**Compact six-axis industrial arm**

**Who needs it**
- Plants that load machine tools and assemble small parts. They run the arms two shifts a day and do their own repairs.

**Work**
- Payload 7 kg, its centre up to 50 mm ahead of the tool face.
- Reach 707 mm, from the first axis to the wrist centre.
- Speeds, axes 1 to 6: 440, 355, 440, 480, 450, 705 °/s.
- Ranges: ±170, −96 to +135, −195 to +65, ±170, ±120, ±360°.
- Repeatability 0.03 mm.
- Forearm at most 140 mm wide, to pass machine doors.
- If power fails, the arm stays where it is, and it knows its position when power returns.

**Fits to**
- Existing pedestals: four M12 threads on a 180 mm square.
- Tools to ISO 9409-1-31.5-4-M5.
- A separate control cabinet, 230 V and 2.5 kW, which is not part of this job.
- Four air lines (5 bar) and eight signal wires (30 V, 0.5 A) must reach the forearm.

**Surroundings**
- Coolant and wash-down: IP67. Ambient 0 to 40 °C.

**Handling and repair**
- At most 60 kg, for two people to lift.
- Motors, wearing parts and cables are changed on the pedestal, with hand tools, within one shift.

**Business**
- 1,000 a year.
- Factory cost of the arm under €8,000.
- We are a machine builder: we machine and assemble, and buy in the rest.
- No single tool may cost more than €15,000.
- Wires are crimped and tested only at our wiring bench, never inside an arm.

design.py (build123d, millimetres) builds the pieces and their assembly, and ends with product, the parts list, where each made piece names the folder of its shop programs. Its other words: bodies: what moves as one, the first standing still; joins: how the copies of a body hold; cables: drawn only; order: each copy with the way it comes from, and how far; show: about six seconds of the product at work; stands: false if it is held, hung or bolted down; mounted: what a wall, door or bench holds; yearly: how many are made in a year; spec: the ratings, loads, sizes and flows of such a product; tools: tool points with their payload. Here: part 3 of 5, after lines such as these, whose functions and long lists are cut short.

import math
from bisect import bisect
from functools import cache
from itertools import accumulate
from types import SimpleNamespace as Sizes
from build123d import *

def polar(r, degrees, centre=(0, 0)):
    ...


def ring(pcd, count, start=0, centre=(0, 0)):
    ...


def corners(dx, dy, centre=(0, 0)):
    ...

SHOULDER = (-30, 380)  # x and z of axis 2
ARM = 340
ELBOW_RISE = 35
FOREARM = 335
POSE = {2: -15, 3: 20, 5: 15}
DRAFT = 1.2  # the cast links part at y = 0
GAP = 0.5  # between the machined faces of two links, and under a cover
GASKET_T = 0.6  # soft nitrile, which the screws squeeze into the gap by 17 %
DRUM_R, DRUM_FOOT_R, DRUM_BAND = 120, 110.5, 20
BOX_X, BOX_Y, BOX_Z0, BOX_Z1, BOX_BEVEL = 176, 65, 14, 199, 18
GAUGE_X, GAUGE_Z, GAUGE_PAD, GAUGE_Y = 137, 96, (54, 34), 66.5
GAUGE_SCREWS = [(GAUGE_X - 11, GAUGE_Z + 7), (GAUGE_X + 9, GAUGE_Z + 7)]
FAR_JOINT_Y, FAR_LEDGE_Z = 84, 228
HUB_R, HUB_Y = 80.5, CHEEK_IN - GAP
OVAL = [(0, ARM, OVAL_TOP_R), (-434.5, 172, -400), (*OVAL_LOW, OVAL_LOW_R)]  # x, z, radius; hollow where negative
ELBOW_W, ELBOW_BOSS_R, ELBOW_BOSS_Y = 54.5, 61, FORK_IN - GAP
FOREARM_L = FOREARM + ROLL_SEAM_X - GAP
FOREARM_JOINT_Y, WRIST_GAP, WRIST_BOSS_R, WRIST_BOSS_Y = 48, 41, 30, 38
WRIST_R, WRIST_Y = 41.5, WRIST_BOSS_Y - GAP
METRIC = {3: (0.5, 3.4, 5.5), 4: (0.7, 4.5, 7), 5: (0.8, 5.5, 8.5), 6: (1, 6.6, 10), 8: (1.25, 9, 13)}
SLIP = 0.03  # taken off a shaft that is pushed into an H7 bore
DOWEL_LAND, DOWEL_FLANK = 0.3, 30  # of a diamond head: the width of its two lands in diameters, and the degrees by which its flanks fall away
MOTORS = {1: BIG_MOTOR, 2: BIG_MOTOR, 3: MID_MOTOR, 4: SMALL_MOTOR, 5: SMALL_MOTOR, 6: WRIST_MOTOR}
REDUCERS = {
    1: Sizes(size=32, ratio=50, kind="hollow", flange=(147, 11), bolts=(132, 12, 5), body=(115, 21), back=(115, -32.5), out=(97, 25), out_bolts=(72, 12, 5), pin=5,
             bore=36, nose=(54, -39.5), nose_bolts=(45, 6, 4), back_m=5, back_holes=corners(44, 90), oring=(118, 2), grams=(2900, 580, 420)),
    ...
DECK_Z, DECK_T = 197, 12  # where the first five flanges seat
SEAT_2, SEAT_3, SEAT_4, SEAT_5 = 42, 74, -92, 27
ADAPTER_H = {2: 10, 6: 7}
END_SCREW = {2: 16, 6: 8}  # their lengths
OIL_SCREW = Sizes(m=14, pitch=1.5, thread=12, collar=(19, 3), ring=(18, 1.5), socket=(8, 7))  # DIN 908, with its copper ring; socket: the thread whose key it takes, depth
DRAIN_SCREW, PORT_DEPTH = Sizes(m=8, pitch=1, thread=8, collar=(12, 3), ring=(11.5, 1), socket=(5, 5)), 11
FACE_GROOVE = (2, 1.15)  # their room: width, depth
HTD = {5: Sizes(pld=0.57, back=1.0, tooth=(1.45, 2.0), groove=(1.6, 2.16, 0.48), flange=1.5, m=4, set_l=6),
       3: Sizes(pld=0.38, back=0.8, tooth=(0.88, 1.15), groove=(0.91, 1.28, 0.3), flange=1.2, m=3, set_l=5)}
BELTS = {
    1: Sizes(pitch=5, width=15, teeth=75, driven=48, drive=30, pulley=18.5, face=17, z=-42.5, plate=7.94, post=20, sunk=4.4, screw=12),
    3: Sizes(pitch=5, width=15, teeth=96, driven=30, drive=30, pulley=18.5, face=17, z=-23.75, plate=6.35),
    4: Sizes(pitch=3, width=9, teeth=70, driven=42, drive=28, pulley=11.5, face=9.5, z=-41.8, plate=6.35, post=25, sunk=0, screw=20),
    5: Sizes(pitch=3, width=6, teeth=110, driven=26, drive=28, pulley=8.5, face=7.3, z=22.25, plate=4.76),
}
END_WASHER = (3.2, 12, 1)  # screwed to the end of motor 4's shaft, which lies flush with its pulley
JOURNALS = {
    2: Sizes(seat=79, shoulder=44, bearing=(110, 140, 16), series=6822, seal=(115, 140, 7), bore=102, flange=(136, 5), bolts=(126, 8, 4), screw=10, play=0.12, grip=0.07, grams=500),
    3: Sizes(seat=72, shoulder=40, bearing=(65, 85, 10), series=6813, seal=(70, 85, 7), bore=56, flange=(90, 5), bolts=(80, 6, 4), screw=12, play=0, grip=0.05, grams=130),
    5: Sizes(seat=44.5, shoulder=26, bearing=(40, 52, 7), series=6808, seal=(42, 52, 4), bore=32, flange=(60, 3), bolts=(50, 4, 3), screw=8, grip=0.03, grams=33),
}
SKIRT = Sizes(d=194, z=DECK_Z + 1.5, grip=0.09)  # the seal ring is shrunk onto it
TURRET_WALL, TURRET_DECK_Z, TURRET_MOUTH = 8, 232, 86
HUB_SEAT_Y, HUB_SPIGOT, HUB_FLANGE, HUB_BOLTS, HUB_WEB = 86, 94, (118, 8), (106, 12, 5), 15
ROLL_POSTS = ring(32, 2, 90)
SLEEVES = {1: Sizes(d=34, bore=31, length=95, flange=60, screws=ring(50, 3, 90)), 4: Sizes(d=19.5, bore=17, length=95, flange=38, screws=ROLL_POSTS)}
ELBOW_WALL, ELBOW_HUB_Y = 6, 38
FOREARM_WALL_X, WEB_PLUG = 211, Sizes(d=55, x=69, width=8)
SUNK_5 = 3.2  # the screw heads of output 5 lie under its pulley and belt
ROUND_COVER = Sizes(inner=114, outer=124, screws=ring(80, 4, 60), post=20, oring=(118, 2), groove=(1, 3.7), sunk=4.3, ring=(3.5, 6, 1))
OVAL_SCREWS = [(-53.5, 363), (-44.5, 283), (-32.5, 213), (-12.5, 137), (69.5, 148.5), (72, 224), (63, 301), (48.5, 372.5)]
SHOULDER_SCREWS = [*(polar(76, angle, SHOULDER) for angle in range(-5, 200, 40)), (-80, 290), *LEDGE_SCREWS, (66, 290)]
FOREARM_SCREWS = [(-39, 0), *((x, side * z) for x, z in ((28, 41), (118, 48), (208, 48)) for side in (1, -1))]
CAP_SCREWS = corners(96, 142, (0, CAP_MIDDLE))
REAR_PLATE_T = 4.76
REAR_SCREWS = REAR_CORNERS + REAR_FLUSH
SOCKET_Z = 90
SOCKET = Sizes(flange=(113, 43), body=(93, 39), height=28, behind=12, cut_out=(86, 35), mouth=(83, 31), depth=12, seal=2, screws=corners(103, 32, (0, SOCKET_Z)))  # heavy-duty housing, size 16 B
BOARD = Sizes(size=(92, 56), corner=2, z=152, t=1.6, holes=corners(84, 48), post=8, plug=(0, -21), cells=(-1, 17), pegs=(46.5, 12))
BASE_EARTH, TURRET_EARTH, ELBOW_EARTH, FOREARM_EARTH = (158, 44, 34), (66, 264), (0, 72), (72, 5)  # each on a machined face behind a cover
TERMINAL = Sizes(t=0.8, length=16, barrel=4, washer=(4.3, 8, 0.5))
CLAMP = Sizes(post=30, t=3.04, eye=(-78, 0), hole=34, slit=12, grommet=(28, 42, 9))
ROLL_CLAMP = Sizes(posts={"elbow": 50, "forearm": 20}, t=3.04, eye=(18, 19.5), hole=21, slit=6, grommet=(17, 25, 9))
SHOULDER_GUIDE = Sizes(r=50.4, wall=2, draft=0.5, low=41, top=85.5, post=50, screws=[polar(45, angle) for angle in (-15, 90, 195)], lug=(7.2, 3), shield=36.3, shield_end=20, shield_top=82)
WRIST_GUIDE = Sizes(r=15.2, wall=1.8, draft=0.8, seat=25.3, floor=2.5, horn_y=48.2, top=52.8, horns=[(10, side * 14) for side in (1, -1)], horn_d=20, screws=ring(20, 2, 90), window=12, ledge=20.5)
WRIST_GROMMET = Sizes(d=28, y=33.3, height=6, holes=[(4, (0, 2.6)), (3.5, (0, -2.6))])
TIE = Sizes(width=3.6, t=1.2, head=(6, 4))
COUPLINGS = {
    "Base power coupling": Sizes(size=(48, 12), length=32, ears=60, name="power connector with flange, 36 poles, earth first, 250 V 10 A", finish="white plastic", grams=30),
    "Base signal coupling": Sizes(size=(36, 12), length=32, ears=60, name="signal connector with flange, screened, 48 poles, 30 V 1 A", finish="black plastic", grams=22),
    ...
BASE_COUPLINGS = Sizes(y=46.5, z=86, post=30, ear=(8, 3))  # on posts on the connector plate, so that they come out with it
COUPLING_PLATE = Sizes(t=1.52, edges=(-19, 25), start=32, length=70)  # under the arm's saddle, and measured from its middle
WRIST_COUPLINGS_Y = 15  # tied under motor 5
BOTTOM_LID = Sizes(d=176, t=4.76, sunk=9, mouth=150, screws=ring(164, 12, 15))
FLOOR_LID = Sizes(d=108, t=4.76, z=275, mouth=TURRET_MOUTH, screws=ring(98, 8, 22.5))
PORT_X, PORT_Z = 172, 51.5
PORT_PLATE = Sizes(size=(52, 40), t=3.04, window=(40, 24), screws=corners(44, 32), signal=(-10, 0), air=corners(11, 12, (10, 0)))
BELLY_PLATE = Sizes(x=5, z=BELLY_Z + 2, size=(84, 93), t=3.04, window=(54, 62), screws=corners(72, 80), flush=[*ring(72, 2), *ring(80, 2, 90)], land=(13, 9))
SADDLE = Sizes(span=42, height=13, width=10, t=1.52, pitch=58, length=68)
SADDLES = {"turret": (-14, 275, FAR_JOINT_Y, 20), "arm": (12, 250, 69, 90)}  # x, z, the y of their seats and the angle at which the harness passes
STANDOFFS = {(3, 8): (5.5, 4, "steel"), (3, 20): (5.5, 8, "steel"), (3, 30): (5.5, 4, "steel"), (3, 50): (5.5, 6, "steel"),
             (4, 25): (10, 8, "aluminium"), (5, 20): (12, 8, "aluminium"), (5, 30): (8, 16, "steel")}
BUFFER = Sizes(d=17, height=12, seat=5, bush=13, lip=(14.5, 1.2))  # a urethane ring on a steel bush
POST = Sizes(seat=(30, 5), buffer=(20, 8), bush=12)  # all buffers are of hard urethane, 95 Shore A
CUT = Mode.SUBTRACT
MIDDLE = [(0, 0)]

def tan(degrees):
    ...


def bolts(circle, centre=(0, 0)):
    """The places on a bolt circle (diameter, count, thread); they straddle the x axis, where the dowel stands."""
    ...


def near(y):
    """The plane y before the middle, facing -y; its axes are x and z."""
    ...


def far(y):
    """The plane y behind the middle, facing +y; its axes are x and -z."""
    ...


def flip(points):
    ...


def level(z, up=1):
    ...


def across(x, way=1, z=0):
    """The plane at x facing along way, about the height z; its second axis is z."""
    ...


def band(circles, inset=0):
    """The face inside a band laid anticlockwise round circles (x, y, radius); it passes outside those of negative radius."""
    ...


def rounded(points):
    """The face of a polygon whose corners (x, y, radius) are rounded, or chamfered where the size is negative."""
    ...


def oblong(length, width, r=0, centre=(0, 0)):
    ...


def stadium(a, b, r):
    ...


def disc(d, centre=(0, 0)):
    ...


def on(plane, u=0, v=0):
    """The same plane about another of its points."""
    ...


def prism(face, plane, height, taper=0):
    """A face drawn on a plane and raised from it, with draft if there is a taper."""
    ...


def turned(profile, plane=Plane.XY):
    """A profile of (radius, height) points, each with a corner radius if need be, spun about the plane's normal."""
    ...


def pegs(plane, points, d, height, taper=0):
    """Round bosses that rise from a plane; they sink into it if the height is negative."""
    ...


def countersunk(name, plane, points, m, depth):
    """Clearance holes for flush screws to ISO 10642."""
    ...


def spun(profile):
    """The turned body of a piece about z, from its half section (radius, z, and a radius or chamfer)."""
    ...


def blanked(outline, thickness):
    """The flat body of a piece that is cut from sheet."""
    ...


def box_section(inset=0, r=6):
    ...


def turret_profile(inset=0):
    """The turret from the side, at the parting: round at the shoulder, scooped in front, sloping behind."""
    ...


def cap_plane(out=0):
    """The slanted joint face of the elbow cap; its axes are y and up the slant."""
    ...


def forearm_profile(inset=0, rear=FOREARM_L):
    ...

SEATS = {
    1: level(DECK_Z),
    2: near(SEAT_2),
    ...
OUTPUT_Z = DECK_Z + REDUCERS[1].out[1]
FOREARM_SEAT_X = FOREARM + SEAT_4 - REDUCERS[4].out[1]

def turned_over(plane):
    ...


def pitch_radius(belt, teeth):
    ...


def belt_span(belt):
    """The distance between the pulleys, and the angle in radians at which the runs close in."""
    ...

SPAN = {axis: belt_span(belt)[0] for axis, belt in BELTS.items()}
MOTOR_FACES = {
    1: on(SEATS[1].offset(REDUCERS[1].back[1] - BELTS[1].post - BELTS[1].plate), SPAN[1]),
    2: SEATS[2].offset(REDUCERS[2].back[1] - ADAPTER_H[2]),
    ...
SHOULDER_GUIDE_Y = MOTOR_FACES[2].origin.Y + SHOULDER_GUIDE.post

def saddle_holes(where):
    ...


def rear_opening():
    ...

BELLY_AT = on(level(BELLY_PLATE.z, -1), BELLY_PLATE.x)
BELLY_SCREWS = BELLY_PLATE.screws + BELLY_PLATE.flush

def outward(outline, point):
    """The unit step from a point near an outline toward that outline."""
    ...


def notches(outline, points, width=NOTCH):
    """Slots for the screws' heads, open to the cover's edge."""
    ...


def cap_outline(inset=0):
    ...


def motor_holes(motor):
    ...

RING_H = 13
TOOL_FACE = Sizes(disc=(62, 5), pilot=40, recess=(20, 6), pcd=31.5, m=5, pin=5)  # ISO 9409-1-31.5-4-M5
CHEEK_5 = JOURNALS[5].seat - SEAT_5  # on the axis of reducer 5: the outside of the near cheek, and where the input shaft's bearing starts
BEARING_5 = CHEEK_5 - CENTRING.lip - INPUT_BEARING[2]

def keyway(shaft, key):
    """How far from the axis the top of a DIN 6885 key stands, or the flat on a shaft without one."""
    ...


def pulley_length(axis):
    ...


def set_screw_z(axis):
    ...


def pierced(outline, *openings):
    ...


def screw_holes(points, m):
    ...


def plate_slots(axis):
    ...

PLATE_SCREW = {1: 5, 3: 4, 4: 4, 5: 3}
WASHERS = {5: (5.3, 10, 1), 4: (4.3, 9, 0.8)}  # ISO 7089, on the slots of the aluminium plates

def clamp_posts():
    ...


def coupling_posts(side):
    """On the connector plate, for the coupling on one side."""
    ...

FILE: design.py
def make_belly_plate():
    with BuildPart() as plate:
        blanked(pierced(oblong(*BELLY_PLATE.size, 5.5), *screw_holes(BELLY_PLATE.screws, 3)), BELLY_PLATE.t)
        countersunk("flush screws", level(BELLY_PLATE.t), BELLY_PLATE.flush, 3, BELLY_PLATE.t)
    return plate.part


GAUGE_T = 2.28


def make_gauge_plate():
    """The zeroing gauge, which is kept on the box."""
    outline = [(-22, 12), (-22, -13), (-14, -13), (-14, 2), (12, 2, 2), (14, -4), (22, -4), (22, 12)]
    with BuildPart() as plate:
        blanked(pierced(rounded([(GAUGE_X + x, GAUGE_Z + z, *r) for x, z, *r in outline]), *screw_holes(GAUGE_SCREWS, 3)), GAUGE_T)
    return plate.part


def make_bottom_lid():
    """Both lids are thick enough to press their gaskets evenly from screw to screw."""
    with BuildPart() as plate:
        blanked(pierced(disc(BOTTOM_LID.d), *screw_holes(BOTTOM_LID.screws, 3)), BOTTOM_LID.t)
    return plate.part


def make_floor_lid():
    """Its screws lie flush, because the arm swings close over them."""
    with BuildPart() as plate:
        blanked(disc(FLOOR_LID.d), FLOOR_LID.t)
        countersunk("screws", level(FLOOR_LID.t), FLOOR_LID.screws, 3, FLOOR_LID.t)
    return plate.part


def make_cable_saddle():
    """Holds the harness flat beside its loops"""
    t, inner, top, end = SADDLE.t, SADDLE.span / 2, SADDLE.height, SADDLE.length / 2
    under = [(end, 0), (inner, 0, 2 * t), (inner, top, t)]
    over = [(inner + t, top + t, 2 * t), (inner + t, t, t), (end, t)]
    section = under + [(-x, *rest) for x, *rest in under[::-1]] + [(-x, *rest) for x, *rest in over[::-1]] + over
    with BuildPart() as saddle:
        extrude(Plane.XZ * rounded(section), SADDLE.width / 2, both=True)
        with GridLocations(SADDLE.pitch, 0, 2, 1):
            Hole(METRIC[3][1] / 2)
    return saddle.part


def gasket(outline, opening, screws):
    """Nitrile sheet under a cover; its band runs inside the screws, which lie in notches"""
    lands = [stadium(p, tuple(Vector(p) + outward(outline, p) * 3)[:2], 5) for p in screws]
    with BuildPart() as sheet:
        blanked(pierced(outline, opening.cut(*lands), *notches(outline, screws, METRIC[3][1] + 0.2)), GASKET_T)
    return sheet.part


def make_oval_gasket():
    return gasket(band(OVAL, 0.3), band(OVAL, 6.5), OVAL_SCREWS)


def make_forearm_gasket():
    return gasket(forearm_profile(0.3, FOREARM_L - 0.3), forearm_profile(5.5, FOREARM_L - 5.5), FOREARM_SCREWS)


def make_cap_gasket():
    return gasket(cap_outline(0.3), cap_outline(6), CAP_SCREWS)


def shoulder_gasket_outline(inset):
    bottom = FAR_LEDGE_Z + 1.5 + inset
    side = math.sqrt(DRUM_R**2 - FAR_JOINT_Y**2) - 0.5 - inset
    return (turret_profile(FAR_JOINT_Y * tan(DRAFT) + 0.3 + inset) & oblong(2 * side, 60, 0, (0, bottom + 30)).fuse(oblong(300, 250, 0, (0, bottom + 165))).clean()).faces()[0]


def make_shoulder_gasket():
    return gasket(shoulder_gasket_outline(0), shoulder_gasket_outline(6), SHOULDER_SCREWS)


def make_connector_gasket():
    return gasket(box_section(0.6), rear_opening(), REAR_SCREWS)


def make_port_gasket():
    return gasket(oblong(*PORT_PLATE.size, 3.5), oblong(*PORT_PLATE.window, 6), PORT_PLATE.screws)


def make_belly_gasket():
    return gasket(oblong(*BELLY_PLATE.size, 5.5), oblong(*(size + 4 for size in BELLY_PLATE.window), 10), BELLY_SCREWS)


def make_bottom_gasket():
    return gasket(disc(BOTTOM_LID.d), disc(BOTTOM_LID.mouth + 1), BOTTOM_LID.screws)


def make_floor_gasket():
    return gasket(disc(FLOOR_LID.d), disc(FLOOR_LID.mouth + 1), FLOOR_LID.screws)


def make_battery_board():
    """Keeps the encoders' turn counts while the cabinet is off"""
    with BuildPart() as board:
        holder_pegs = [disc(2.64, p) for y in BOARD.cells for p in corners(*BOARD.pegs, (0, y))[1::2]]
        extrude(pierced(oblong(*BOARD.size, BOARD.corner), *(disc(3.2, p) for p in BOARD.holes), *holder_pegs), BOARD.t)
    return board.part


# ======== Moulded pieces


def make_stop_buffer():
    r, hole, lip, top = BUFFER.d / 2, BUFFER.bush / 2, BUFFER.lip[0] / 2 + 0.1, BUFFER.height
    with BuildPart() as buffer:
        spun([(hole, 0), (r, 0), (r - 0.2, top, 0.4), (lip + 0.03, top), (lip, top - BUFFER.lip[1]), (hole + 0.15, top - BUFFER.lip[1])])
    return buffer.part


def make_post_buffer():
    (d, height), hole = POST.buffer, POST.bush / 2
    with BuildPart() as buffer:
        spun([(hole, 0), (d / 2, 0), (d / 2 - 0.2, height, 0.8), (hole + 0.15, height)])
    return buffer.part


def make_shoulder_cable_guide():
    """Turns with the arm and lines the journal of axis 2. The leads lie between the liner and a flat shield, which keeps them off the brake;
    they go in past the shield's free end. z is the arm's y, and its lugs stand on posts"""
    guide, seat = SHOULDER_GUIDE, SHOULDER_GUIDE_Y
    inner, lean, (lug, thick) = guide.r - guide.wall, (guide.top - seat) * tan(guide.draft), guide.lug
    with BuildPart() as part:
        add(prism(oblong(2 * guide.r, guide.wall, 0.8, (guide.shield_end - guide.r, guide.shield + guide.wall / 2)), level(seat), guide.shield_top - seat, guide.draft))
        fillet(part.faces().sort_by(Axis.Z)[-1].edges(), 0.4)
        add([prism(stadium((x, y), (1.2 * x, 1.2 * y), lug / 2), level(seat), thick) for x, y in flip(guide.screws)])
        add(pegs(level(seat), flip(guide.screws), METRIC[3][1], thick), mode=CUT)
        add(pegs(level(guide.low), MIDDLE, 2 * guide.r - guide.wall, guide.top - guide.low), mode=Mode.INTERSECT)
        add(turned([(inner, guide.low, 0.8), (guide.r, guide.low), (guide.r - lean, guide.top, 0.5), (inner + lean, guide.top, 0.5), (inner, seat)]))
    return part.part


def wrist_guide_window():
    return stadium((-4, 0), (WRIST_GUIDE.r, 0), WRIST_GUIDE.window / 2)


def make_wrist_cable_guide():
    """Turns with the wrist and lines its journal. A grommet in it grips the leads of motor 6, which leave between two horns and bend round them
    at a radius of 12 or more. z is the wrist's y"""
    guide = WRIST_GUIDE
    inner, floor, height = guide.r - guide.wall, guide.seat + guide.floor, guide.top - guide.horn_y
    foot, throat = (guide.horn_y - guide.seat) * tan(guide.draft), 2 * guide.horns[0][1] - guide.horn_d
    with BuildPart() as part:
        add(turned([(0, guide.seat), (guide.r - foot, guide.seat, -0.5), (guide.r, guide.horn_y), (0, guide.horn_y)]))
        with BuildSketch() as head:
            Circle(guide.r)
            with Locations((guide.r, 0)):
                Rectangle(guide.r, throat + 1, mode=CUT)
            with Locations(*guide.horns):
                Circle(guide.horn_d / 2)
        add(prism(head.face(), level(guide.horn_y), height, guide.draft))
        with BuildSketch() as hollows:
            with Locations(*guide.horns):
                Circle(guide.horn_d / 2 - guide.wall)
            Circle(guide.r, mode=CUT)
            fillet(hollows.vertices().sort_by_distance((0, 0, 0))[:4], 1)
        add([prism(hollow, level(guide.horn_y + guide.wall), height) for hollow in hollows.faces()], mode=CUT)
        add(turned([(0, floor), (inner - foot, floor), (inner + height * tan(guide.draft), guide.top), (0, guide.top)]), mode=CUT)
        add([prism(wrist_guide_window(), level(guide.seat), guide.floor), *pegs(level(guide.seat), guide.screws, METRIC[3][1], guide.floor)], mode=CUT)
    return part.part


# ======== Bought parts


def socket_head(m, z, depth):
    """The hexagon socket for a key of the size that goes with a thread."""
    with BuildSketch(Plane.XY.offset(z)) as key:
        RegularPolygon({1.5: 1.5, 2: 2, 3: 2.5, 4: 3, 5: 4, 6: 5, 8: 6}[m] / 2, 6, major_radius=False)
    return Solid.extrude(key.face(), (0, 0, -depth))


def make_screw(m, length):
    """ISO 4762, class 12.9, or A4-80 if stainless"""
    with BuildPart() as screw:
        add(turned([(0, -length), (m / 2, -length, -0.35), (m / 2, 0), (METRIC[m][2] / 2, 0), (METRIC[m][2] / 2, m, -0.08 * m), (0, m)]))
        add(socket_head(m, m, 0.55 * m), mode=CUT)
    return screw.part


def make_flush_screw(m, length):
    """ISO 10642, A4"""
    head = 1.12 * m
    with BuildPart() as screw:
        add(turned([(0, -length), (m / 2, -length, -0.35), (m / 2, m / 2 - head), (head, 0), (0, 0)]))
        add(socket_head(m - 1, 0, 1.1), mode=CUT)
    return screw.part


def make_oil_screw(sizes):
    """Its sealing ring lies on z = 0."""
    (ring_d, ring_t), (collar, height), (key, depth), r = sizes.ring, sizes.collar, sizes.socket, sizes.m / 2
    tip, top = ring_t - sizes.thread, ring_t + height
    with BuildPart() as screw:
        add(turned([(0, tip), (r, tip, -0.8), (r, 0), (ring_d / 2, 0), (ring_d / 2, ring_t), (collar / 2, ring_t), (collar / 2, top, -0.4), (0, top)]))
        add(socket_head(key, top, depth), mode=CUT)
    return screw.part


def make_set_screw(m, length):
    """ISO 4026"""
    with BuildPart() as screw:
        add(turned([(0, -length), (m / 2, -length, -0.35), (m / 2, 0), (0, 0)]))
        add(socket_head(m / 2, 0, 2), mode=CUT)
    return screw.part


def make_dowel(d, length):
    """A diamond pin. Its round shank is pressed into a link; its head, from z = 0, is relieved along x, so that it only clocks a reducer's output and leaves the centring to the pilot"""
    head, land = (d - SLIP) / 2, DOWEL_LAND * d / 2
    tip = land + math.sqrt(head**2 - land**2) * tan(DOWEL_FLANK)
    diamond = rounded([(tip, 0), (0, tip / tan(DOWEL_FLANK)), (-tip, 0), (0, -tip / tan(DOWEL_FLANK))])
    with BuildPart() as pin:
        add(turned([(0, 0), (head, 0, -0.4), (head, d), (d / 2, d), (d / 2, length, -0.4), (0, length)]))
        add(prism(pierced(disc(2 * d), diamond), level(0), d), mode=CUT)
    return pin.part


def make_standoff(m, length):
    flats, stud, _ = STANDOFFS[m, length]
    with BuildPart() as post:
        with BuildSketch():
            RegularPolygon(flats / 2, 6, major_radius=False)
        extrude(amount=length)
        add(pegs(level(0), [(0, 0)], m, -stud))
        add(pegs(level(length), [(0, 0)], m, -2 * m), mode=CUT)
    return post.part


def make_motor_stator(motor):
    half, relief = motor.frame / 2, METRIC[motor.m][2] + 1
    with BuildPart() as stator:
        extrude(oblong(motor.frame, motor.frame) & disc(motor.pcd + 2 * motor.m - 0.5), motor.flange, dir=(0, 0, -1))
        with BuildSketch(level(-motor.flange, -1)):
            add(oblong(0.95 * motor.frame, 0.95 * motor.frame) & disc(motor.pcd))
            with PolarLocations(motor.pcd / 2, 4, 45):
                Circle(relief / 2, mode=CUT)
        extrude(amount=motor.stator - motor.flange)
        add(turned([(0, 0), ((motor.pilot - 0.02) / 2, 0), ((motor.pilot - 0.02) / 2, 2.5, -0.4), (0, 2.5)]))
        add(pegs(level(1), motor_holes(motor), METRIC[motor.m][1], -motor.flange - 1), mode=CUT)
        add(turned([(0, 4), (motor.shaft / 2 + 0.1, 4), (motor.shaft / 2 + 0.1, -motor.flange), (half / 2 + 0.4, -motor.flange), (half / 2 + 0.4, -motor.stator), (0, -motor.stator)]), mode=CUT)
    return stator.part


def motor_socket(motor, which):
    """The middle of the top of the keyed socket, or of the leads' outlet, for power and brake or for the encoder; both stand on the motor's +x side."""
    start, (d, end) = (motor.stator, motor.brake) if which == "power" else (motor.brake[1], motor.encoder)
    return Vector(motor.brake[0] / 2 + motor.socket + 2 if which == "power" else d / 2 + motor.socket + 2, 0, -(start + end) / 2)


def motor_section(motor, which, start, d, end, room):
    top = motor_socket(motor, which)
    with BuildPart() as section:
        add(turned([(0, -start), (d / 2, -start), (d / 2, -end, -1), (0, -end)]))
        with Locations(top):
            Box(motor.socket + 6, motor.frame / 8 + 5, motor.frame / 8 + 5, align=(Align.MAX, Align.CENTER, Align.CENTER))
        add(pegs(level(-start), [(0, 0)], motor.shaft + 0.2, -room), mode=CUT)
    return section.part


def make_motor_brake(motor):
    return motor_section(motor, "power", motor.stator, *motor.brake, motor.brake[1] - motor.stator)


def make_motor_encoder(motor):
    return motor_section(motor, "encoder", motor.brake[1], *motor.encoder, 11)


def drive_end(shaft, key, z0, z1, play=0):
    """Puts the key, or the flat, on the shaft being built."""
    with Locations((keyway(shaft, key), 0, (z0 + z1) / 2)):
        if key:
            Box(key, key - 0.02 + play, abs(z1 - z0) - 4, align=(Align.MAX, Align.CENTER, Align.CENTER))
        else:
            Box(2, shaft, abs(z1 - z0), align=(Align.MIN, Align.CENTER, Align.CENTER), mode=CUT)


def end_thread(motor):
    return 2 * motor.end + 3


def make_motor_rotor(motor):
    r, magnets, tail = (motor.shaft - 0.01) / 2, motor.frame / 4, -motor.brake[1] - 10
    with BuildPart() as rotor:
        add(turned([(0, tail), (r, tail), (r, 1 - motor.stator), (magnets, 1 - motor.stator), (magnets, -motor.flange - 1), (r, -motor.flange - 1), (r, motor.shaft_l, -0.4), (0, motor.shaft_l)]))
        drive_end(motor.shaft, motor.key, 6, motor.shaft_l)
        add(pegs(level(motor.shaft_l), [(0, 0)], motor.end, -end_thread(motor)), mode=CUT)
    return rotor.part


def reducer_inside(unit):
    """The flexspline's radius, the z where its room starts and the z where the output disc starts."""
    floor = unit.back[1] + min(5, -0.6 * unit.back[1])
    return 0.33 * unit.body[0], floor, unit.out[1] - min(2.3 * unit.out_bolts[2], 13)


def input_radius(axis):
    unit = REDUCERS[axis]
    return unit.bore / 2 + 3 if unit.kind == "hollow" else unit.nose[0] / 2 if unit.kind == "shaft" else MOTORS[axis].shaft / 2 + 4


def oring_plane(unit):
    """The middle of the O-ring in the flange's seat."""
    return math.copysign(0.38 * unit.oring[1], unit.flange[1])


def recess(d, depth, plane):
    return turned([(0, 0), (d / 2 + 0.4, 0), (d / 2, -0.4), (d / 2, -depth), (0, -depth)], plane)

def make_reducer_housing(axis):
    unit = REDUCERS[axis]
    (flange, thick), cup, floor, split_z = unit.flange, *reducer_inside(unit)
    low, high, body, back, out = min(thick, 0), max(thick, 0), (unit.body[0] - 0.02) / 2, (unit.back[0] - 0.02) / 2, unit.out[0] / 2 + 0.3
    hole = input_radius(axis) + 0.2
    with BuildPart() as housing:
        add(turned([(hole, unit.back[1]), (back, unit.back[1], -0.6), (back, low), (flange / 2, low), (flange / 2, high), (body, high), (body, unit.body[1], -1),
                    (out, unit.body[1]), (out, split_z - 0.3), (cup + 0.3, split_z - 0.3), (cup + 0.3, floor), (hole, floor)]))
        add(pegs(level(low), bolts(unit.bolts), METRIC[unit.bolts[2]][1], abs(thick)), mode=CUT)
        if unit.oring:
            middle, cord = (unit.oring[0] + unit.oring[1]) / 2, unit.oring[1]
            add(turned(corners(1.3 * cord, 1.52 * cord, (middle, 0))) & turned([(0, low), (flange, low), (flange, high), (0, high)]), mode=CUT)
        if hasattr(unit, "back_holes"):
            add(pegs(level(unit.back[1]), unit.back_holes, unit.back_m, 2 * unit.back_m + 0.5), mode=CUT)
        if hasattr(unit, "back_recess"):
            add(recess(unit.back_recess, 1.5, level(unit.back[1], -1)), mode=CUT)
        if hasattr(unit, "ports"):  # a cross passage joins them to the gears' room
            add(pegs(level(unit.back[1]), unit.ports, DRAIN_SCREW.m, PORT_DEPTH), mode=CUT)
            add(pegs(across(-unit.ports[0][0], 1, unit.back[1] + PORT_DEPTH - 1), MIDDLE, 5, 2 * unit.ports[0][0]), mode=CUT)
        if axis == 5:  # its back is closed behind the input's bearing
            add(pegs(level(unit.back[1]), [(0, 0)], 2 * hole + 2, 1.2))
    return housing.part


def make_reducer_output(axis):
    unit = REDUCERS[axis]
    (cup, floor, split_z), r, top = reducer_inside(unit), (unit.out[0] - 0.02) / 2, unit.out[1]
    hole = input_radius(axis) + 0.2 if unit.kind in ("hollow", "flat") else 0
    with BuildPart() as output:
        add(turned([(hole, split_z), (cup - 0.8, split_z), (cup - 0.8, floor + 0.5), (cup, floor + 0.5), (cup, split_z), (r, split_z), (r, top, -0.5), (hole, top)]))
        add(pegs(level(top), bolts(unit.out_bolts), unit.out_bolts[2], -output_thread(unit)), mode=CUT)
        add(pegs(level(top), [(unit.out_bolts[0] / 2, 0)], unit.pin, -unit.pin - 1), mode=CUT)
        if hasattr(unit, "recess"):
            add(recess(*unit.recess, level(top)), mode=CUT)
        if hasattr(unit, "ring_bolts"):
            add(pegs(level(top), bolts(unit.ring_bolts), unit.ring_bolts[2], -output_thread(unit)), mode=CUT)
        if axis == 2:
            add(pegs(level(top), [(0, 0)], OIL_SCREW.m, split_z - top), mode=CUT)
    return output.part


def output_middle(unit):
    """The z of the middle of a reducer's output face."""
    return unit.out[1] - getattr(unit, "recess", (0, 0))[1]


def output_thread(unit):
    return 2 * unit.out_bolts[2]


def make_reducer_input(axis):
    unit, motor = REDUCERS[axis], MOTORS[axis]
    (cup, floor, split_z), r = reducer_inside(unit), input_radius(axis) - 0.005
    wave = [(r, floor + 0.2), (cup - 1, floor + 0.2), (cup - 1, floor + 1 + unit.size / 4), (r, floor + 1 + unit.size / 4)]
    with BuildPart() as shaft:
        if unit.kind == "hollow":
            bore, nose, end = unit.bore / 2, (unit.nose[0] - 0.02) / 2, unit.nose[1]
            add(turned([(bore, end), (nose, end, -0.4), (nose, unit.back[1] - 0.4), (r, unit.back[1] - 0.4), *wave, (r, unit.out[1] - 1), (bore, unit.out[1] - 1)]))
            add(pegs(level(end), bolts(unit.nose_bolts), unit.nose_bolts[2], unit.back[1] - end - 0.6), mode=CUT)
        elif unit.kind == "shaft":
            add(turned([(0, unit.nose[1]), (r, unit.nose[1], -0.4), *wave, (r, split_z - 1), (0, split_z - 1)]))
            drive_end(unit.nose[0], motor.key, unit.nose[1], unit.back[1] - 1)
        else:
            add(turned([(0, unit.back[1] + 1.6), (r, unit.back[1] + 1.6), *wave, (r, unit.hub), (0, unit.hub)]))
            if axis in ADAPTER_H:  # the motor's shaft ends on a web, which the end screw passes
                key, low, high = motor.key, unit.back[1], unit.back[1] - ADAPTER_H[axis] + motor.shaft_l
                add(pegs(level(high), [(0, 0)], METRIC[motor.end][1], unit.hub - high), mode=CUT)
            else:
                key, low, high = 0, unit.hub - 11, unit.hub + 1
            with BuildPart(mode=CUT):
                add(pegs(level(low), [(0, 0)], motor.shaft, high - low))
                drive_end(motor.shaft, key, low - bool(key), high + bool(key), 0.02)
    return shaft.part


def belt_point(belt, s, h):
    """The point s along a belt, clockwise from where it leaves the reducer's pulley, and h outside its pitch line."""
    (span, lean), big, small = belt_span(belt), pitch_radius(belt, belt.driven), pitch_radius(belt, belt.drive)
    run, wrap = span * math.cos(lean), small * (math.pi - 2 * lean)
    if s < run:
        return (big + h) * math.sin(lean) + s * math.cos(lean), (big + h) * math.cos(lean) - s * math.sin(lean)
    if s < run + wrap:
        return polar(small + h, math.degrees(math.pi / 2 - lean - (s - run) / small), (span, 0))
    s -= run + wrap
    if s < run:
        return span + (small + h) * math.sin(lean) - s * math.cos(lean), -(small + h) * math.cos(lean) - s * math.sin(lean)
    return polar(big + h, math.degrees(lean - math.pi / 2 - (s - run) / big))


def mesh_angles(axis):
    """How far the reducer's and the motor's pulley are turned so that the belt's teeth lie in their grooves."""
    belt = BELTS[axis]
    span, lean = belt_span(belt)
    start, run = 90 - math.degrees(lean), span * math.cos(lean) / belt.pitch
    return start % (360 / belt.driven), (start + run * 360 / belt.drive) % (360 / belt.drive)


def make_belt(axis):
    belt = BELTS[axis]
    form = HTD[belt.pitch]
    (half, depth), edges = form.tooth, []
    for k in range(belt.teeth):
        s = (k + 0.5) * belt.pitch
        a, tip, b, after = (belt_point(belt, (s + u) % (belt.teeth * belt.pitch), -form.pld - h) for u, h in ((-half, 0), (0, depth), (half, 0), (belt.pitch - half, 0)))
        edges += [Edge.make_three_point_arc(a, tip, b), Edge.make_line(b, after)]
    back = band([(0, 0, pitch_radius(belt, belt.driven) + form.back), (SPAN[axis], 0, pitch_radius(belt, belt.drive) + form.back)])
    return prism(Face(back.outer_wire(), [Wire(edges)]), level(-belt.width / 2), belt.width)


def raceway(r, width, depth):
    """Where the balls run in the inner ring."""
    return [(r, width / 2 + 2 * depth), (r - depth, width / 2 + depth), (r - depth, width / 2 - depth), (r, width / 2 - 2 * depth)]


def make_outer_ring(bore, d, width):
    """With the balls and the shields."""
    r0, r1, relief = (2 * bore + d) / 6 + 0.05, d / 2, (d - bore) / 5
    return turned([(r0, 0.4), (r0 + relief, 0.4), (r0 + relief, 0), (r1, 0, -0.3), (r1, width, -0.3), (r0 + relief, width), (r0 + relief, width - 0.4), (r0, width - 0.4), *raceway(r0, width, relief / 3)])


def make_inner_ring(bore, d, width):
    r0, r1 = bore / 2, (2 * bore + d) / 6
    return turned([(r0, 0, -0.3), (r1, 0), *raceway(r1, width, (d - bore) / 15)[::-1], (r1, width), (r0, width, -0.3)])


def make_lip_seal(bore, d, width):
    """As fitted; it is sold 0.3 larger outside and 1 smaller at the lip."""
    r0, r1, wall = bore / 2, d / 2, min((d - bore) / 8, width / 4)
    return turned([(r0 + wall / 2, 0), (r1, 0), (r1, width), (r1 - wall, width), (r1 - wall, wall), (r0 + 1.5 * wall, wall), (r0 + 1.2 * wall, 0.8 * width), (r0, 0.8 * width), (r0, 0.65 * width)])


def make_oring(bore, cord):
    return Solid.make_torus((bore + cord) / 2, cord / 2)


def washer(bore, d, thick):
    return turned([(bore / 2, 0), (d / 2, 0), (d / 2, thick), (bore / 2, thick)])


def make_sealing_ring():
    return washer(*ROUND_COVER.ring)


def make_toothed_washer():
    """DIN 6798 A, pressed flat, without its teeth"""
    return washer(*TERMINAL.washer)


def make_web_plug():
    r, width = WEB_PLUG.d / 2, WEB_PLUG.width
    return turned([(0, width), (r, width, -0.5), (r, 0, -0.5), (r - 2, 0), (r - 2, width - 2), (0, width - 2)])


def grommet(clamp):
    (bore, rim, height), hole = clamp.grommet, clamp.hole / 2
    lip = (height - clamp.t) / 2
    return turned([(bore / 2, -lip, 1), (rim / 2, -lip, 1), (rim / 2, 0), (hole, 0), (hole, clamp.t), (rim / 2, clamp.t), (rim / 2, clamp.t + lip, 1), (bore / 2, clamp.t + lip, 1)])


def make_harness_grommet():
    return grommet(CLAMP)


def make_roll_grommet():
    return grommet(ROLL_CLAMP)


def make_wrist_grommet():
    """As sold; the guide squeezes it by 0.8 a side, which closes its holes on the leads."""
    with BuildPart() as insert:
        add(turned([(0, 0), (WRIST_GROMMET.d / 2, 0, -0.5), (WRIST_GROMMET.d / 2, WRIST_GROMMET.height, -0.5), (0, WRIST_GROMMET.height)]))
        add([pegs(level(0), [p], d, WRIST_GROMMET.height)[0] for d, p in WRIST_GROMMET.holes], mode=CUT)
    return insert.part


def cable_tie(circles):
    """Drawn tight round circles (x, y, radius); its head stands on the -x side of the first."""
    (x, y, r), (length, height) = circles[0], TIE.head
    with BuildPart() as tie:
        extrude(pierced(band(circles, -TIE.t), band(circles)), TIE.width / 2, both=True)
        with Locations((x - r - TIE.t / 2, y)):
            Box(height, length, length, align=(Align.MAX, Align.CENTER, Align.CENTER))
    return tie.part


def make_arm_tie():
    """Holds three couplings on their plate, whose underside is y = 0."""
    (left, right), top = COUPLING_PLATE.edges, COUPLING_PLATE.t + COUPLINGS["Air coupling"].size[1]
    return cable_tie([(left + 1, top - 1, 1), (left + 0.2, 0.2, 0.25), (right - 0.2, 0.2, 0.25), (right - 1, top - 1, 1)])


def make_elbow_tie():
    """Holds the leads of motor 4 on a post of the elbow's clamp."""
    return cable_tie([(0, 0, STANDOFFS[3, 50][0] / math.sqrt(3)), *((5, side * 2, 2) for side in (-1, 1))])


def make_forearm_tie():
    """Holds the two couplings of motor 6 on the brake of motor 5."""
    r, power, signal = MOTORS[5].brake[0] / 2, COUPLINGS["Lead coupling"].size, COUPLINGS["Encoder coupling"].size
    return cable_tie([(0, 0, r), (r + signal[1] - 1, 1 - signal[0], 1), (r + power[1] - 1, 1, 1), (r + power[1] - 1, power[0] - 1, 1)])


def make_coupling(piece):
    """The socket, along z from 0, and the plug that stands out of it with its key."""
    sizes = COUPLINGS[piece]
    (width, height), (ear, thick) = sizes.size, BASE_COUPLINGS.ear
    with BuildPart() as coupling:
        add(prism(oblong(width, height, 1), level(0), 0.7 * sizes.length))
        add([prism(outline, level(0), sizes.length) for outline in (oblong(width - 1.6, height - 1.6, 1), oblong(2, height, 0, (width / 4, 0)))])
        if hasattr(sizes, "ears"):
            add(prism(pierced(stadium(*ring(sizes.ears, 2), ear / 2), *screw_holes(ring(sizes.ears, 2), 3)), level(0), thick))
    return coupling.part


def make_earth_terminal():
    """A ring terminal for M4; its barrel points along x."""
    with BuildPart() as terminal:
        extrude(pierced(band([(0, 0, 4), (12, 0, 2)]), disc(4.3)), TERMINAL.t)
        add(pegs(across(TERMINAL.length, -1, TERMINAL.barrel / 2 + 0.2), [(0, 0)], TERMINAL.barrel, 8))
    return terminal.part


def make_connector():
    """Heavy-duty bulkhead housing, size 16 B, with a 72-pole insert. The plain type holds only IP65; in this one the cable's hood locks down onto a profile seal round the insert"""
    floor = level(SOCKET.height - SOCKET.depth)
    with BuildPart() as housing:
        extrude(oblong(*SOCKET.flange, 4), 4)
        extrude(oblong(*SOCKET.body, 5), SOCKET.height)
        fillet(housing.faces().sort_by(Axis.Z)[-1].edges(), 2.5)
        extrude(oblong(SOCKET.cut_out[0] - 3, SOCKET.cut_out[1] - 1, 3), -SOCKET.behind)
        add(prism(oblong(*SOCKET.mouth, 2), floor, SOCKET.depth), mode=CUT)
        add(prism(pierced(oblong(*SOCKET.mouth, 2), oblong(*(size - 2 * SOCKET.seal for size in SOCKET.mouth), 1)), floor, SOCKET.seal))
        add(pegs(floor, [(6 * i - 33, 4.6 * j - 11.5) for i in range(12) for j in range(6)], 1.6, 8))
        add(pegs(level(0), [(x, z - SOCKET_Z) for x, z in SOCKET.screws], METRIC[4][1], 4), mode=CUT)
    return housing.part


def make_housing_seal():
    """The flat seal that comes with the bulkhead housing"""
    holes = screw_holes([(x, z - SOCKET_Z) for x, z in SOCKET.screws], 4)
    return extrude(pierced(oblong(*SOCKET.flange, 4), oblong(*SOCKET.cut_out, 3), *holes), GASKET_T)


def make_fitting(sizes):
    """The hexagon stands on z = 0, with its collar above and its thread below."""
    top = sizes.height + sizes.collar[1]
    with BuildPart() as fitting:
        with BuildSketch():
            RegularPolygon(sizes.flats / 2, 6, major_radius=False)
        extrude(amount=sizes.height)
        add(pegs(level(sizes.height), [(0, 0)], *sizes.collar) + pegs(level(0), [(0, 0)], sizes.m, -sizes.thread))
        if sizes.bore:
            add(pegs(level(top), [(0, 0)], sizes.bore, -getattr(sizes, "depth", top + sizes.thread)), mode=CUT)
    return fitting.part


# ======== The robot, in the order of its assembly

ARM_AT = Location((SHOULDER[0], 0, SHOULDER[1]), (0, -POSE[2], 0))
ELBOW_AT = ARM_AT * Location((0, 0, ARM), (0, -POSE[3], 0))
FOREARM_AT = ELBOW_AT * Location((-FOREARM, 0, ELBOW_RISE))
WRIST_AT = FOREARM_AT * Location((0, 0, 0), (0, -POSE[5], 0))
LINKS = {"base": Location(), "turret": Location(), "upper arm": ARM_AT, "elbow": ELBOW_AT, "forearm": FOREARM_AT, "wrist": WRIST_AT, "flange": WRIST_AT}
CHAIN = list(LINKS)  # axis n joins link n - 1 to link n
MOTOR_LINK = {1: "base", 2: "upper arm", 3: "upper arm", 4: "elbow", 5: "forearm", 6: "wrist"}
FRAMES = LINKS | {f"{part} {axis}": LINKS[link] for axis, link in MOTOR_LINK.items() for part in ("input", "rotor") if part == "rotor" or axis in BELTS}
# A reducer's output is clocked in the link that it is bolted to.
OUTPUTS = {1: ("turret", SEATS[1]), 2: ("turret", on(SEATS[2], *SHOULDER)), 3: ("elbow", far(-SEAT_3)),
           4: ("forearm", on(SEATS[4].offset(-FOREARM), ELBOW_RISE)), 5: ("forearm", SEATS[5]), 6: ("flange", SEATS[6])}
HOUSINGS = MOTOR_LINK | {5: "wrist"}
ORIGIN = Plane.XY
PLACES, BODIES, JOINS = {}, {body: [] for body in FRAMES}, []


def xyz(vector):
    return [round(c, 4) + 0 for c in vector]


def spot(body, point):
    """A point of a link, in the robot's frame."""
    return xyz((FRAMES[body] * Pos(point)).position)


def way(body, direction):
    """A direction of a link, in the robot's frame."""
    return xyz((FRAMES[body] * Pos(direction)).position - FRAMES[body].position)


def put(piece, body, plane, travel, points=MIDDLE, turn=0, pressed=None, bonded=None):
    """Sets copies of a piece on a plane of a link. They come along its normal, from behind it if the travel is negative."""
    places, names = PLACES.setdefault(piece, []), []
    for point in points:
        places.append(FRAMES[body] * on(plane, *point).location * Rot(0, 0, turn))
        names.append(f"{piece}-{len(places)}")
    BODIES[body] += names
    JOINS.extend([name, other, kind] for name in names for other, kind in ((pressed, "press"), (bonded, "glue")) if other)
    return {"put": names, "from": way(body, plane.z_dir * math.copysign(1, travel)), "travel": abs(travel)}


def unit_of(*steps):
    """The parts of a bought unit go in together."""
    return steps[0] | {"put": [name for step in steps for name in step["put"]]}


def group(name, steps, body, *path):
    """Builds a group aside, then brings it in; the path leads from its place outward."""
    return [{"group": name, "steps": steps}, {"put": ["@" + name], "path": [way(body, move) for move in path]}]


def screws(m, length, body, plane, points, travel=40, kind="Screw"):
    return put(f"{kind} M{m}x{length}", body, plane, travel, points)


def cover_screws(length, body, plane, points):
    return screws(3, length, body, plane, points, kind="Stainless screw")


def oring(axis, travel):
    unit = REDUCERS[axis]
    return put("O-ring {}x{}".format(*unit.oring), HOUSINGS[axis], SEATS[axis].offset(oring_plane(unit)), travel)


def input_body(axis):
    return f"input {axis}" if axis in BELTS else f"rotor {axis}"


def input_turn(axis):
    return mesh_angles(axis)[0] if axis in BELTS else 0


def reducer(axis, travel):
    name = f"Reducer {axis}"
    return unit_of(put(name + " housing", HOUSINGS[axis], SEATS[axis], travel), put(name + " output", *OUTPUTS[axis], travel),
                   put(name + " input", input_body(axis), SEATS[axis], travel, turn=input_turn(axis)))


def flange_screws(axis, length, travel=60):
    unit = REDUCERS[axis]
    heads = SEATS[axis].offset(unit.flange[1])
    return screws(unit.bolts[2], length, HOUSINGS[axis], heads if unit.flange[1] > 0 else turned_over(heads), bolts(unit.bolts), travel)


def dowel(axis, link, travel=-30):
    """Clocks a link on a reducer's output, with its lands along the bolt circle. It is pressed in on the bench, from the joint face, so that no bearing takes the force."""
    unit, (body, seat) = REDUCERS[axis], OUTPUTS[axis]
    return put(f"Dowel {unit.pin}x{2 * unit.pin + 2}", body, seat.offset(unit.out[1] - unit.pin), travel, [(unit.out_bolts[0] / 2, 0)], pressed=link)


def output_screws(axis, wall, length, travel):
    """The screws through a link's wall into a reducer's output."""
    unit, (body, seat) = REDUCERS[axis], OUTPUTS[axis]
    return screws(unit.out_bolts[2], length, body, seat.offset(unit.out[1] + wall), bolts(unit.out_bolts), travel)


MOTOR_TURN = {1: 180, 4: 180, 6: 180}  # their sockets look toward the harness


def motor(axis, length, travel):
    """A motor, which comes from behind its face, and the screws through its flange."""
    sizes, link, face, turn = MOTORS[axis], MOTOR_LINK[axis], MOTOR_FACES[axis], MOTOR_TURN.get(axis, 0)
    still = [put(f"{sizes.name} {part}", link, face, -travel, turn=turn) for part in ("stator", "brake", "encoder")]
    return [unit_of(*still, put(sizes.name + " rotor", f"rotor {axis}", face, -travel, turn=rotor_turn(axis))),
            screws(sizes.m, length, link, turned_over(face.offset(-sizes.flange)), flip(motor_holes(sizes)), travel + sizes.encoder[1])]


def end_screw(axis, travel):
    """Draws a wave generator onto its motor's shaft, through the middle of the output."""
    return screws(MOTORS[axis].end, END_SCREW[axis], f"rotor {axis}", SEATS[axis].offset(REDUCERS[axis].hub), MIDDLE, travel)


def oil_screws(axis, travel):
    unit, (body, seat) = REDUCERS[axis], OUTPUTS[axis]
    if hasattr(unit, "ports"):
        return put("Drain screw", HOUSINGS[axis], turned_over(SEATS[axis].offset(unit.back[1])), travel, unit.ports)
    return put("Oil screw", body, seat.offset(output_middle(unit)), travel)


def rotor_turn(axis):
    return mesh_angles(axis)[1] * MOTOR_FACES[axis].z_dir.dot(SEATS[axis].z_dir) if axis in BELTS else 0


def wheel(piece, axis, on_motor, flange_up, travel):
    """A pulley in its belt's plane with its grooves on the belt's teeth, and what holds it on its shaft."""
    belt, unit, form = BELTS[axis], REDUCERS[axis], HTD[BELTS[axis].pitch]
    body = f"rotor {axis}" if on_motor else f"input {axis}"
    seat = on(SEATS[axis], SPAN[axis] * on_motor).location * Pos(0, 0, belt.z) * Rot(0, 0, mesh_angles(axis)[on_motor]) * Rot(180 * flange_up, 0, 0) * Pos(0, 0, -belt.pulley / 2)
    step = put(piece, body, Plane(seat), travel)
    if unit.kind == "hollow" and not on_motor:
        m = unit.nose_bolts[2]
        return [step, screws(m, belt.screw, body, Plane(seat).offset(pulley_length(axis) - belt.sunk), bolts(unit.nose_bolts), travel)]
    top = form.set_l + (keyway(unit.nose[0], 0) if axis == 5 and not on_motor else keyway(MOTORS[axis].shaft, MOTORS[axis].key))
    steps = [step, put(f"Set screw M{form.m}x{form.set_l}", body, Plane(seat * across(top, 1, set_screw_z(axis)).location), 25)]
    if axis == 4:
        end = MOTOR_FACES[axis].offset(MOTORS[axis].shaft_l)
        steps += [put("End washer", body, end, 20), screws(MOTORS[axis].end, 8, body, end.offset(END_WASHER[2]), MIDDLE)]
    return steps


def belt(axis, travel):
    """An endless belt slides onto its motor's pulley from the side without a flange; the reducer's pulley enters it teeth first."""
    return put(f"Belt {axis}", MOTOR_LINK[axis], SEATS[axis].offset(BELTS[axis].z), travel)


def belt_drive(axis, pulley, length, *path):
    """A motor on its plate with its pulley and belt, built aside and brought in."""
    link, face = MOTOR_LINK[axis], MOTOR_FACES[axis]
    outward = round(face.z_dir.dot(SEATS[axis].z_dir)) * 50
    steps = [put(f"Motor {axis} plate", link, face, 10), *motor(axis, length, 50), *wheel(pulley, axis, True, outward < 0, 50), belt(axis, outward)]
    return group(f"drive {axis}", steps, link, *path)


def plate_screws(axis, length, travel, count=4):
    """They clamp the motor plate where its belt is taut: from the motor's side on posts, else from the pulley's."""
    face, link, m, slots = MOTOR_FACES[axis], MOTOR_LINK[axis], PLATE_SCREW[axis], sorted(plate_slots(axis), reverse=True)
    if not hasattr(BELTS[axis], "post"):
        return [screws(m, length, link, face.offset(BELTS[axis].plate), slots, travel)]
    return [put(f"Washer M{m}", link, turned_over(face), travel, slots), screws(m, length, link, turned_over(face).offset(WASHERS[m][2]), slots[:count], travel)]


def posts(axis, travel):
    unit = REDUCERS[axis]
    return put(f"Standoff M{unit.back_m}x{BELTS[axis].post}", HOUSINGS[axis], turned_over(SEATS[axis].offset(unit.back[1])), travel, unit.back_holes)


def adapter_on_reducer(piece, axis, length):
    unit, link = REDUCERS[axis], MOTOR_LINK[axis]
    return [put(piece, link, MOTOR_FACES[axis], -30), screws(unit.back_m, length, link, turned_over(MOTOR_FACES[axis].offset(unit.back_m + 0.2)), unit.back_holes)]


def drive_seal(axis, body, link):
    """The lip seal on a joint's drive side, which runs on the reducer's hardened steel."""
    unit = REDUCERS[axis]
    plane = near(ELBOW_BOSS_Y - unit.seal[2]) if axis == 3 else SEATS[axis].offset(unit.body[1])
    return put(f"Lip seal {unit.seal[0]}", body, plane, 30, pressed=link)


def far_bearing(axis, link, face_y):
    """The bearing and the lip seal opposite a drive, pressed into the turning link; the journal slides into them."""
    sizes, body = JOURNALS[axis], CHAIN[axis]
    inner = on(far(sizes.shoulder), *flip([JOURNAL_AT[axis]])[0])
    return [unit_of(put(f"Bearing {sizes.series} outer ring", body, far(sizes.shoulder), 40, pressed=link), put(f"Bearing {sizes.series} inner ring", CHAIN[axis - 1], inner, 40)),
            put(f"Lip seal {sizes.seal[0]}", body, far(face_y - sizes.seal[2]), 30, pressed=link)]


JOURNAL_AT = {2: SHOULDER, 3: (0, ARM), 5: (0, 0)}


def far_journal(piece, axis):
    sizes, body = JOURNALS[axis], CHAIN[axis - 1]
    seat = on(far(sizes.seat), *flip([JOURNAL_AT[axis]])[0])
    kind = "Flush screw" if axis == 5 else "Screw"
    return [put(piece, body, seat, 80), screws(sizes.bolts[2], sizes.screw, body, seat.offset(sizes.flange[1]), bolts(sizes.bolts), 60, kind)]


def grommet_plate(plate, grommet_piece, eye, body, plane, *path):
    return group(plate.lower(), [put(plate, body, plane, 10), {"put": put(grommet_piece, body, plane, 0, [eye])["put"], "in_place": "opened"}], body, *path)


def roll_clamp(piece, eye, body, travel):
    """Two posts that stand on a plane across axis 4, and the clamp on them."""
    foot, length = ROLL_FEET[body], ROLL_CLAMP.posts[body]
    top = foot.offset(length)
    return [put(f"Standoff M3x{length}", body, foot, travel, ROLL_POSTS), *grommet_plate(piece, "Roll grommet", eye, body, top, top.z_dir * travel),
            screws(3, 8, body, top.offset(ROLL_CLAMP.t), ROLL_POSTS, travel)]


def tie(piece, body, plane, *held):
    """A cable tie round what lies along a plane's normal."""
    step = put(piece, body, plane, 0)
    JOINS.extend([step["put"][0], name, "tie"] for name in held)
    return {"put": step["put"], "in_place": "tied"}


def coupling(piece):
    """A coupling that is laid in from the far side."""
    body, plane = COUPLING_AT[piece]
    return put(piece, body, plane, 60) | {"from": way(body, (0, 1, 0))}


def base_coupling(piece, side):
    feet = across(BOX_X + GAP, -1)
    points = [(-y, z) for y, z in coupling_posts(side)]
    return [put(f"Standoff M3x{BASE_COUPLINGS.post}", "base", feet, 30, points), put(piece, *COUPLING_AT[piece], 40),
            screws(3, 8, "base", feet.offset(BASE_COUPLINGS.post + BASE_COUPLINGS.ear[1]), points)]


def closed(cover, sheet, body, joint, seat, points, length, kind="Stainless screw"):
    """A gasket on a joint face, the cover on it, and the screws, whose heads lie seat above the gasket."""
    mirrored = joint.z_dir.Y > 0.5  # the same gasket, turned over
    squeeze = (GASKET_T - GAP) / 2
    return [put(sheet, body, turned_over(joint.offset(GAP + squeeze)) if mirrored else joint.offset(-squeeze), -50 if mirrored else 50), put(cover, body, joint.offset(GAP), 60),
            screws(3, length, body, joint.offset(GAP + seat), flip(points) if mirrored else points, 60, kind)]


def saddle(where, body, under=0, length=6):
    x, z, y, angle = SADDLES[where]
    return [put("Cable saddle", body, far(y + under), 60, [(x, -z)], turn=90 - angle), screws(3, length, body, far(y + under + SADDLE.t), saddle_holes(where), 60)]


def stop_buffers(body, plane, points):
    return [put("Stop buffer", body, plane, 30, points), put("Stop bush", body, plane, 30, points), screws(6, 12, body, plane.offset(BUFFER.seat), points, kind="Stainless screw")]


def earth(body, travel):
    """A link's own earth screw; its face is masked from the paint, and a toothed washer bites into it."""
    lug = EARTHS[body].offset(TERMINAL.washer[2])
    return [put("Toothed washer", body, EARTHS[body], travel), put("Earth terminal", body, lug, travel), screws(4, 8, body, lug.offset(TERMINAL.t), MIDDLE, travel)]


EARTHS = {"base": Plane(BASE_EARTH, (0, -1, 0), (1, 0, 0)), "turret": Plane((TURRET_EARTH[0], FAR_JOINT_Y, TURRET_EARTH[1]), (-1, 0, 0), (0, 1, 0)),
          "elbow": on(cap_plane(), *ELBOW_EARTH), "forearm": on(far(JOURNALS[5].seat), *flip([FOREARM_EARTH])[0])}
CLAMP_AT = level(MOTOR_FACES[1].origin.Z - WASHERS[5][2] - CLAMP.post, -1)
ROLL_FEET = {"elbow": Plane((MOTOR_FACES[4].origin.X, 0, ELBOW_RISE), (0, 0, -1), (1, 0, 0)), "forearm": Plane((FOREARM_WALL_X - 3, 0, 0), (0, 0, -1), (-1, 0, 0))}
ELBOW_TIE_AT = Plane((-8, ROLL_POSTS[1][1], ELBOW_RISE), (0, 0, -1), (1, 0, 0))
COUPLING_PLATE_AT = on(far(SADDLES["arm"][2]), *flip([SADDLES["arm"][:2]])[0])
TONGUE = Plane(COUPLING_PLATE_AT.from_local_coords((0, COUPLING_PLATE.start + COUPLINGS["Air coupling"].length)), (1, 0, 0), (0, 0, 1))  # across it, where the couplings start
UNDER_MOTOR_5 = on(far(WRIST_COUPLINGS_Y), SPAN[5], MOTORS[5].brake[0] / 2)


def beside(plane, piece, side, x=0, y=0):
    """The plane of a coupling that lies on the line y of a plane, on one side of x."""
    width, height = COUPLINGS[piece].size
    return on(plane, x + side * width / 2, y + height / 2)


COUPLING_AT = {
    **{piece: ("base", Plane((BOX_X + GAP - BASE_COUPLINGS.post, side * BASE_COUPLINGS.y, BASE_COUPLINGS.z), (0, 0, -1), (-1, 0, 0))) for piece, side in (("Base power coupling", -1), ("Base signal coupling", 1))},
    "Arm power coupling": ("upper arm", beside(TONGUE, "Arm power coupling", -1, COUPLING_PLATE.edges[1], COUPLING_PLATE.t)),
    "Arm signal coupling": ("upper arm", beside(TONGUE, "Arm signal coupling", -1, COUPLING_PLATE.edges[1], COUPLING_PLATE.t + COUPLINGS["Arm power coupling"].size[1])),
    "Air coupling": ("upper arm", beside(TONGUE, "Air coupling", 1, COUPLING_PLATE.edges[0], COUPLING_PLATE.t)),
    "Lead coupling": ("forearm", beside(UNDER_MOTOR_5, "Lead coupling", -1)),
    "Encoder coupling": ("forearm", beside(UNDER_MOTOR_5, "Encoder coupling", 1)),
}
ARM_COUPLINGS = {"power": "Arm power coupling", "signal": "Arm signal coupling", "air": "Air coupling"}
HUB_FACE = on(near(HUB_SEAT_Y + HUB_FLANGE[1]), *SHOULDER)
ROUND_COVER_AT = on(near(ROUND_COVER.inner), *SHOULDER)
ROUND_COVER_SEATS = ROUND_COVER_AT.offset(ROUND_COVER.outer - ROUND_COVER.inner - ROUND_COVER.sunk)
RING_AT = SEATS[6].offset(REDUCERS[6].flange[1])
RING_SEAL = (REDUCERS[6].out[0], REDUCERS[6].body[0], 3)
REAR_PLATE_AT = across(BOX_X + GAP)
REAR_FACE = REAR_PLATE_AT.offset(REAR_PLATE_T)
BOARD_POSTS_AT = across(BOX_X + GAP, -1, BOARD.z)
PORT_AT = on(level(PORT_Z), PORT_X)
PORT_FACE = PORT_AT.offset(GAP + PORT_PLATE.t)

INPUT_BEARING_AT = SEATS[5].offset(BEARING_5)

# Every screw and fitting goes in with threadlocker, which also seals the few threads that pass through a wall; the flanges of hub, journals
# and reducers get a bead of flange sealant where water can reach them. Neither is drawn or listed as a join
ORDER = [
    # Axis 1: the drive stands in the base until the reducer is lowered into its belt, and is then screwed up against the posts
    put("Base", "base", ORIGIN, 10), oring(1, 40), *belt_drive(1, "Motor 1 pulley", 16, (0, 0, 6), (260, 0, 0)),
    *group("reducer 1", [reducer(1, 10), *wheel("Reducer 1 pulley", 1, False, True, 40), posts(1, 40)], "base", (0, 0, 90)), flange_screws(1, 20), *plate_screws(1, 16, 170, 2),
    put("Standoff M5x30", "base", CLAMP_AT.offset(-CLAMP.post), 170, clamp_posts()),
    *grommet_plate("Harness clamp", "Harness grommet", CLAMP.eye, "base", CLAMP_AT, (0, 0, -10), (38, 0, 0), (0, 0, -120)), screws(5, 12, "base", CLAMP_AT.offset(CLAMP.t), clamp_posts(), 130),
    put("Lip seal 200", "base", level(DECK_Z), 40, pressed="Base-1"),
    *group("turret", [put("Turret", "turret", ORIGIN, 10), put("Seal ring", "turret", level(SKIRT.z), -30, pressed="Turret-1"), dowel(1, "Turret-1")], "base", (0, 0, 60)),
    output_screws(1, TURRET_DECK_Z - OUTPUT_Z, 16, 260),
    put("Base cable sleeve", "turret", level(TURRET_DECK_Z), 340), screws(3, 10, "turret", level(TURRET_DECK_Z + 3), SLEEVES[1].screws, 340),
    # The main harness is drawn up through the sleeve, its small plugs first, and out of the far cheek before the lid goes on, and on into the arm as that is fitted
    *closed("Floor lid", "Floor gasket", "turret", level(FLOOR_LID.z), FLOOR_LID.t, FLOOR_LID.screws, 12, "Flush screw"),
    # Axis 2
    *group("upper arm", [
        put("Upper arm", "upper arm", ORIGIN, 10), oring(2, 50),
        *group("reducer 2", [reducer(2, 10), put("O-ring 75x1.5", "upper arm", MOTOR_FACES[2].offset(ADAPTER_H[2] - FACE_GROOVE[1] / 2), -30), *adapter_on_reducer("Shoulder motor adapter", 2, 12),
                             put("O-ring 75x1.5", "upper arm", MOTOR_FACES[2].offset(FACE_GROOVE[1] / 2), -30)], "upper arm", (0, -140, 0)),
        flange_screws(2, 20, 90), drive_seal(2, "upper arm", "Upper arm-1"), *far_bearing(2, "Upper arm-1", HUB_Y)], "base", (0, 0, 200)),
    *group("shoulder hub", [put("Shoulder hub", "turret", on(near(SEAT_2 + REDUCERS[2].out[1]), *SHOULDER), 10), dowel(2, "Shoulder hub-1")], "turret", (0, -80, 0)), output_screws(2, HUB_WEB, 25, 90),
    screws(5, 16, "turret", HUB_FACE, bolts(HUB_BOLTS), 70), put(f"Standoff M3x{SHOULDER_GUIDE.post}", "upper arm", turned_over(MOTOR_FACES[2]), 120, flip(SHOULDER_GUIDE.screws)),
    *motor(2, 16, 180), end_screw(2, 110), oil_screws(2, 90), *far_journal("Shoulder journal", 2),
    put("Shoulder cable guide", "upper arm", far(0), 90), screws(3, 8, "upper arm", far(SHOULDER_GUIDE_Y + SHOULDER_GUIDE.lug[1]), flip(SHOULDER_GUIDE.screws), 90),
    *saddle("turret", "turret"), *earth("turret", 60),
    # Axis 3, with the reducer of axis 4
    *group("elbow", [
        put("Elbow housing", "elbow", ORIGIN, 10), dowel(3, "Elbow housing-1"), oring(4, 40), reducer(4, 70), flange_screws(4, 16), drive_seal(4, "elbow", "Elbow housing-1"),
        *wheel("Reducer 4 pulley", 4, False, True, 180), posts(4, 180), drive_seal(3, "elbow", "Elbow housing-1"), *far_bearing(3, "Elbow housing-1", ELBOW_BOSS_Y),
        *closed("Belly plate", "Belly gasket", "elbow", BELLY_AT, BELLY_PLATE.t, BELLY_PLATE.screws, 8),
        screws(3, 8, "elbow", BELLY_AT.offset(GAP + BELLY_PLATE.t), BELLY_PLATE.flush, kind="Flush screw")], "upper arm", (0, 0, 160)),
    oring(3, -40), reducer(3, -70), flange_screws(3, 16), output_screws(3, SEAT_3 - REDUCERS[3].out[1] - ELBOW_HUB_Y, 16, 180), *far_journal("Elbow journal", 3),
    *belt_drive(3, "Elbow pulley", 12, (0, -150, 0)), *plate_screws(3, 12, 50), *wheel("Elbow pulley", 3, False, False, -50), oil_screws(3, 50),
    # The forearm's harness is plugged to the main one under the far oval cover, and led through the elbow's journal and axis 4, its small plugs first
    put("Coupling plate", "upper arm", COUPLING_PLATE_AT, 60), *saddle("arm", "upper arm", COUPLING_PLATE.t, 8), *map(coupling, ARM_COUPLINGS.values()),
    tie("Arm tie", "upper arm", TONGUE.offset(12), "Coupling plate-1", *(piece + "-1" for piece in ARM_COUPLINGS.values())),
    # Axis 4
    *belt_drive(4, "Motor 4 pulley", 10, (200, 0, 0)), *plate_screws(4, 14, 160), *roll_clamp("Elbow clamp", ROLL_CLAMP.eye, "elbow", 130),
    tie("Elbow tie", "elbow", ELBOW_TIE_AT, "Standoff M3x50-5"), *earth("elbow", 40),
    *group("forearm", [put("Forearm", "forearm", ORIGIN, 10), dowel(4, "Forearm-1")], "forearm", (-40, 0, 0)), output_screws(4, FOREARM_SEAT_X - FOREARM_WALL_X, 16, 300),
    put("Roll cable sleeve", "forearm", ROLL_FEET["forearm"].offset(-3), 380), *roll_clamp("Roll clamp", (0, 0), "forearm", 280),
    put("Web plug", "forearm", across(WEB_PLUG.x + WEB_PLUG.width, -1), 140, pressed="Forearm-1"),
    # Axes 5 and 6; the leads of motor 6 come out of the wrist's far bore before it goes into the fork
    *group("wrist", [
        put("Wrist body", "wrist", ORIGIN, 10), reducer(5, 40), flange_screws(5, 10, 30), drive_seal(5, "wrist", "Wrist body-1"), *far_bearing(5, "Wrist body-1", WRIST_Y), oring(6, 20),
        *group("drive 6", [reducer(6, 10), *adapter_on_reducer("Wrist motor adapter", 6, 8), *motor(6, 10, 40), end_screw(6, 30)], "wrist", (-120, 0, 0)),
        put("Output ring", "wrist", RING_AT, 30), screws(3, 22, "wrist", RING_AT.offset(RING_H), bolts(REDUCERS[6].bolts)),
        put("Lip seal 55", "wrist", RING_AT.offset(RING_H - RING_SEAL[2]), 20, pressed="Output ring-1"),
        put("O-ring 27x1.5", "flange", SEATS[6].offset(output_middle(REDUCERS[6]) + FACE_GROOVE[1] / 2), 20),
        *group("tool flange", [put("Tool flange", "flange", SEATS[6].offset(REDUCERS[6].out[1]), 10), dowel(6, "Tool flange-1")], "flange", (-20, 0, 0)),
        output_screws(6, TOOL_FACE.disc[1], 10, 30)], "forearm", (-130, 0, 0)),
    # The input of axis 5 is put together on the bench, with retaining compound on the outer ring, and slides in and out as one piece
    *group("input 5", [
        put("Wrist input shaft", "input 5", SEATS[5], 10, turn=input_turn(5)),
        unit_of(put("Bearing 688 outer ring", "forearm", INPUT_BEARING_AT, 30), put("Bearing 688 inner ring", "input 5", INPUT_BEARING_AT, 30, pressed="Wrist input shaft-1")),
        put("Centring ring", "forearm", SEATS[5], 30, bonded="Bearing 688 outer ring-1")], "forearm", (0, -50, 0)),
    screws(3, 8, "forearm", SEATS[5].offset(CHEEK_5 - SUNK_5), bolts(REDUCERS[5].ring_bolts), 30),
    # The wrist slides in across its axis, so this dowel follows it through the cheek, head first
    dowel(5, "Forearm-1", 30), output_screws(5, JOURNALS[5].seat - WRIST_BOSS_Y - SUNK_5, 8, 30), *far_journal("Wrist journal", 5),
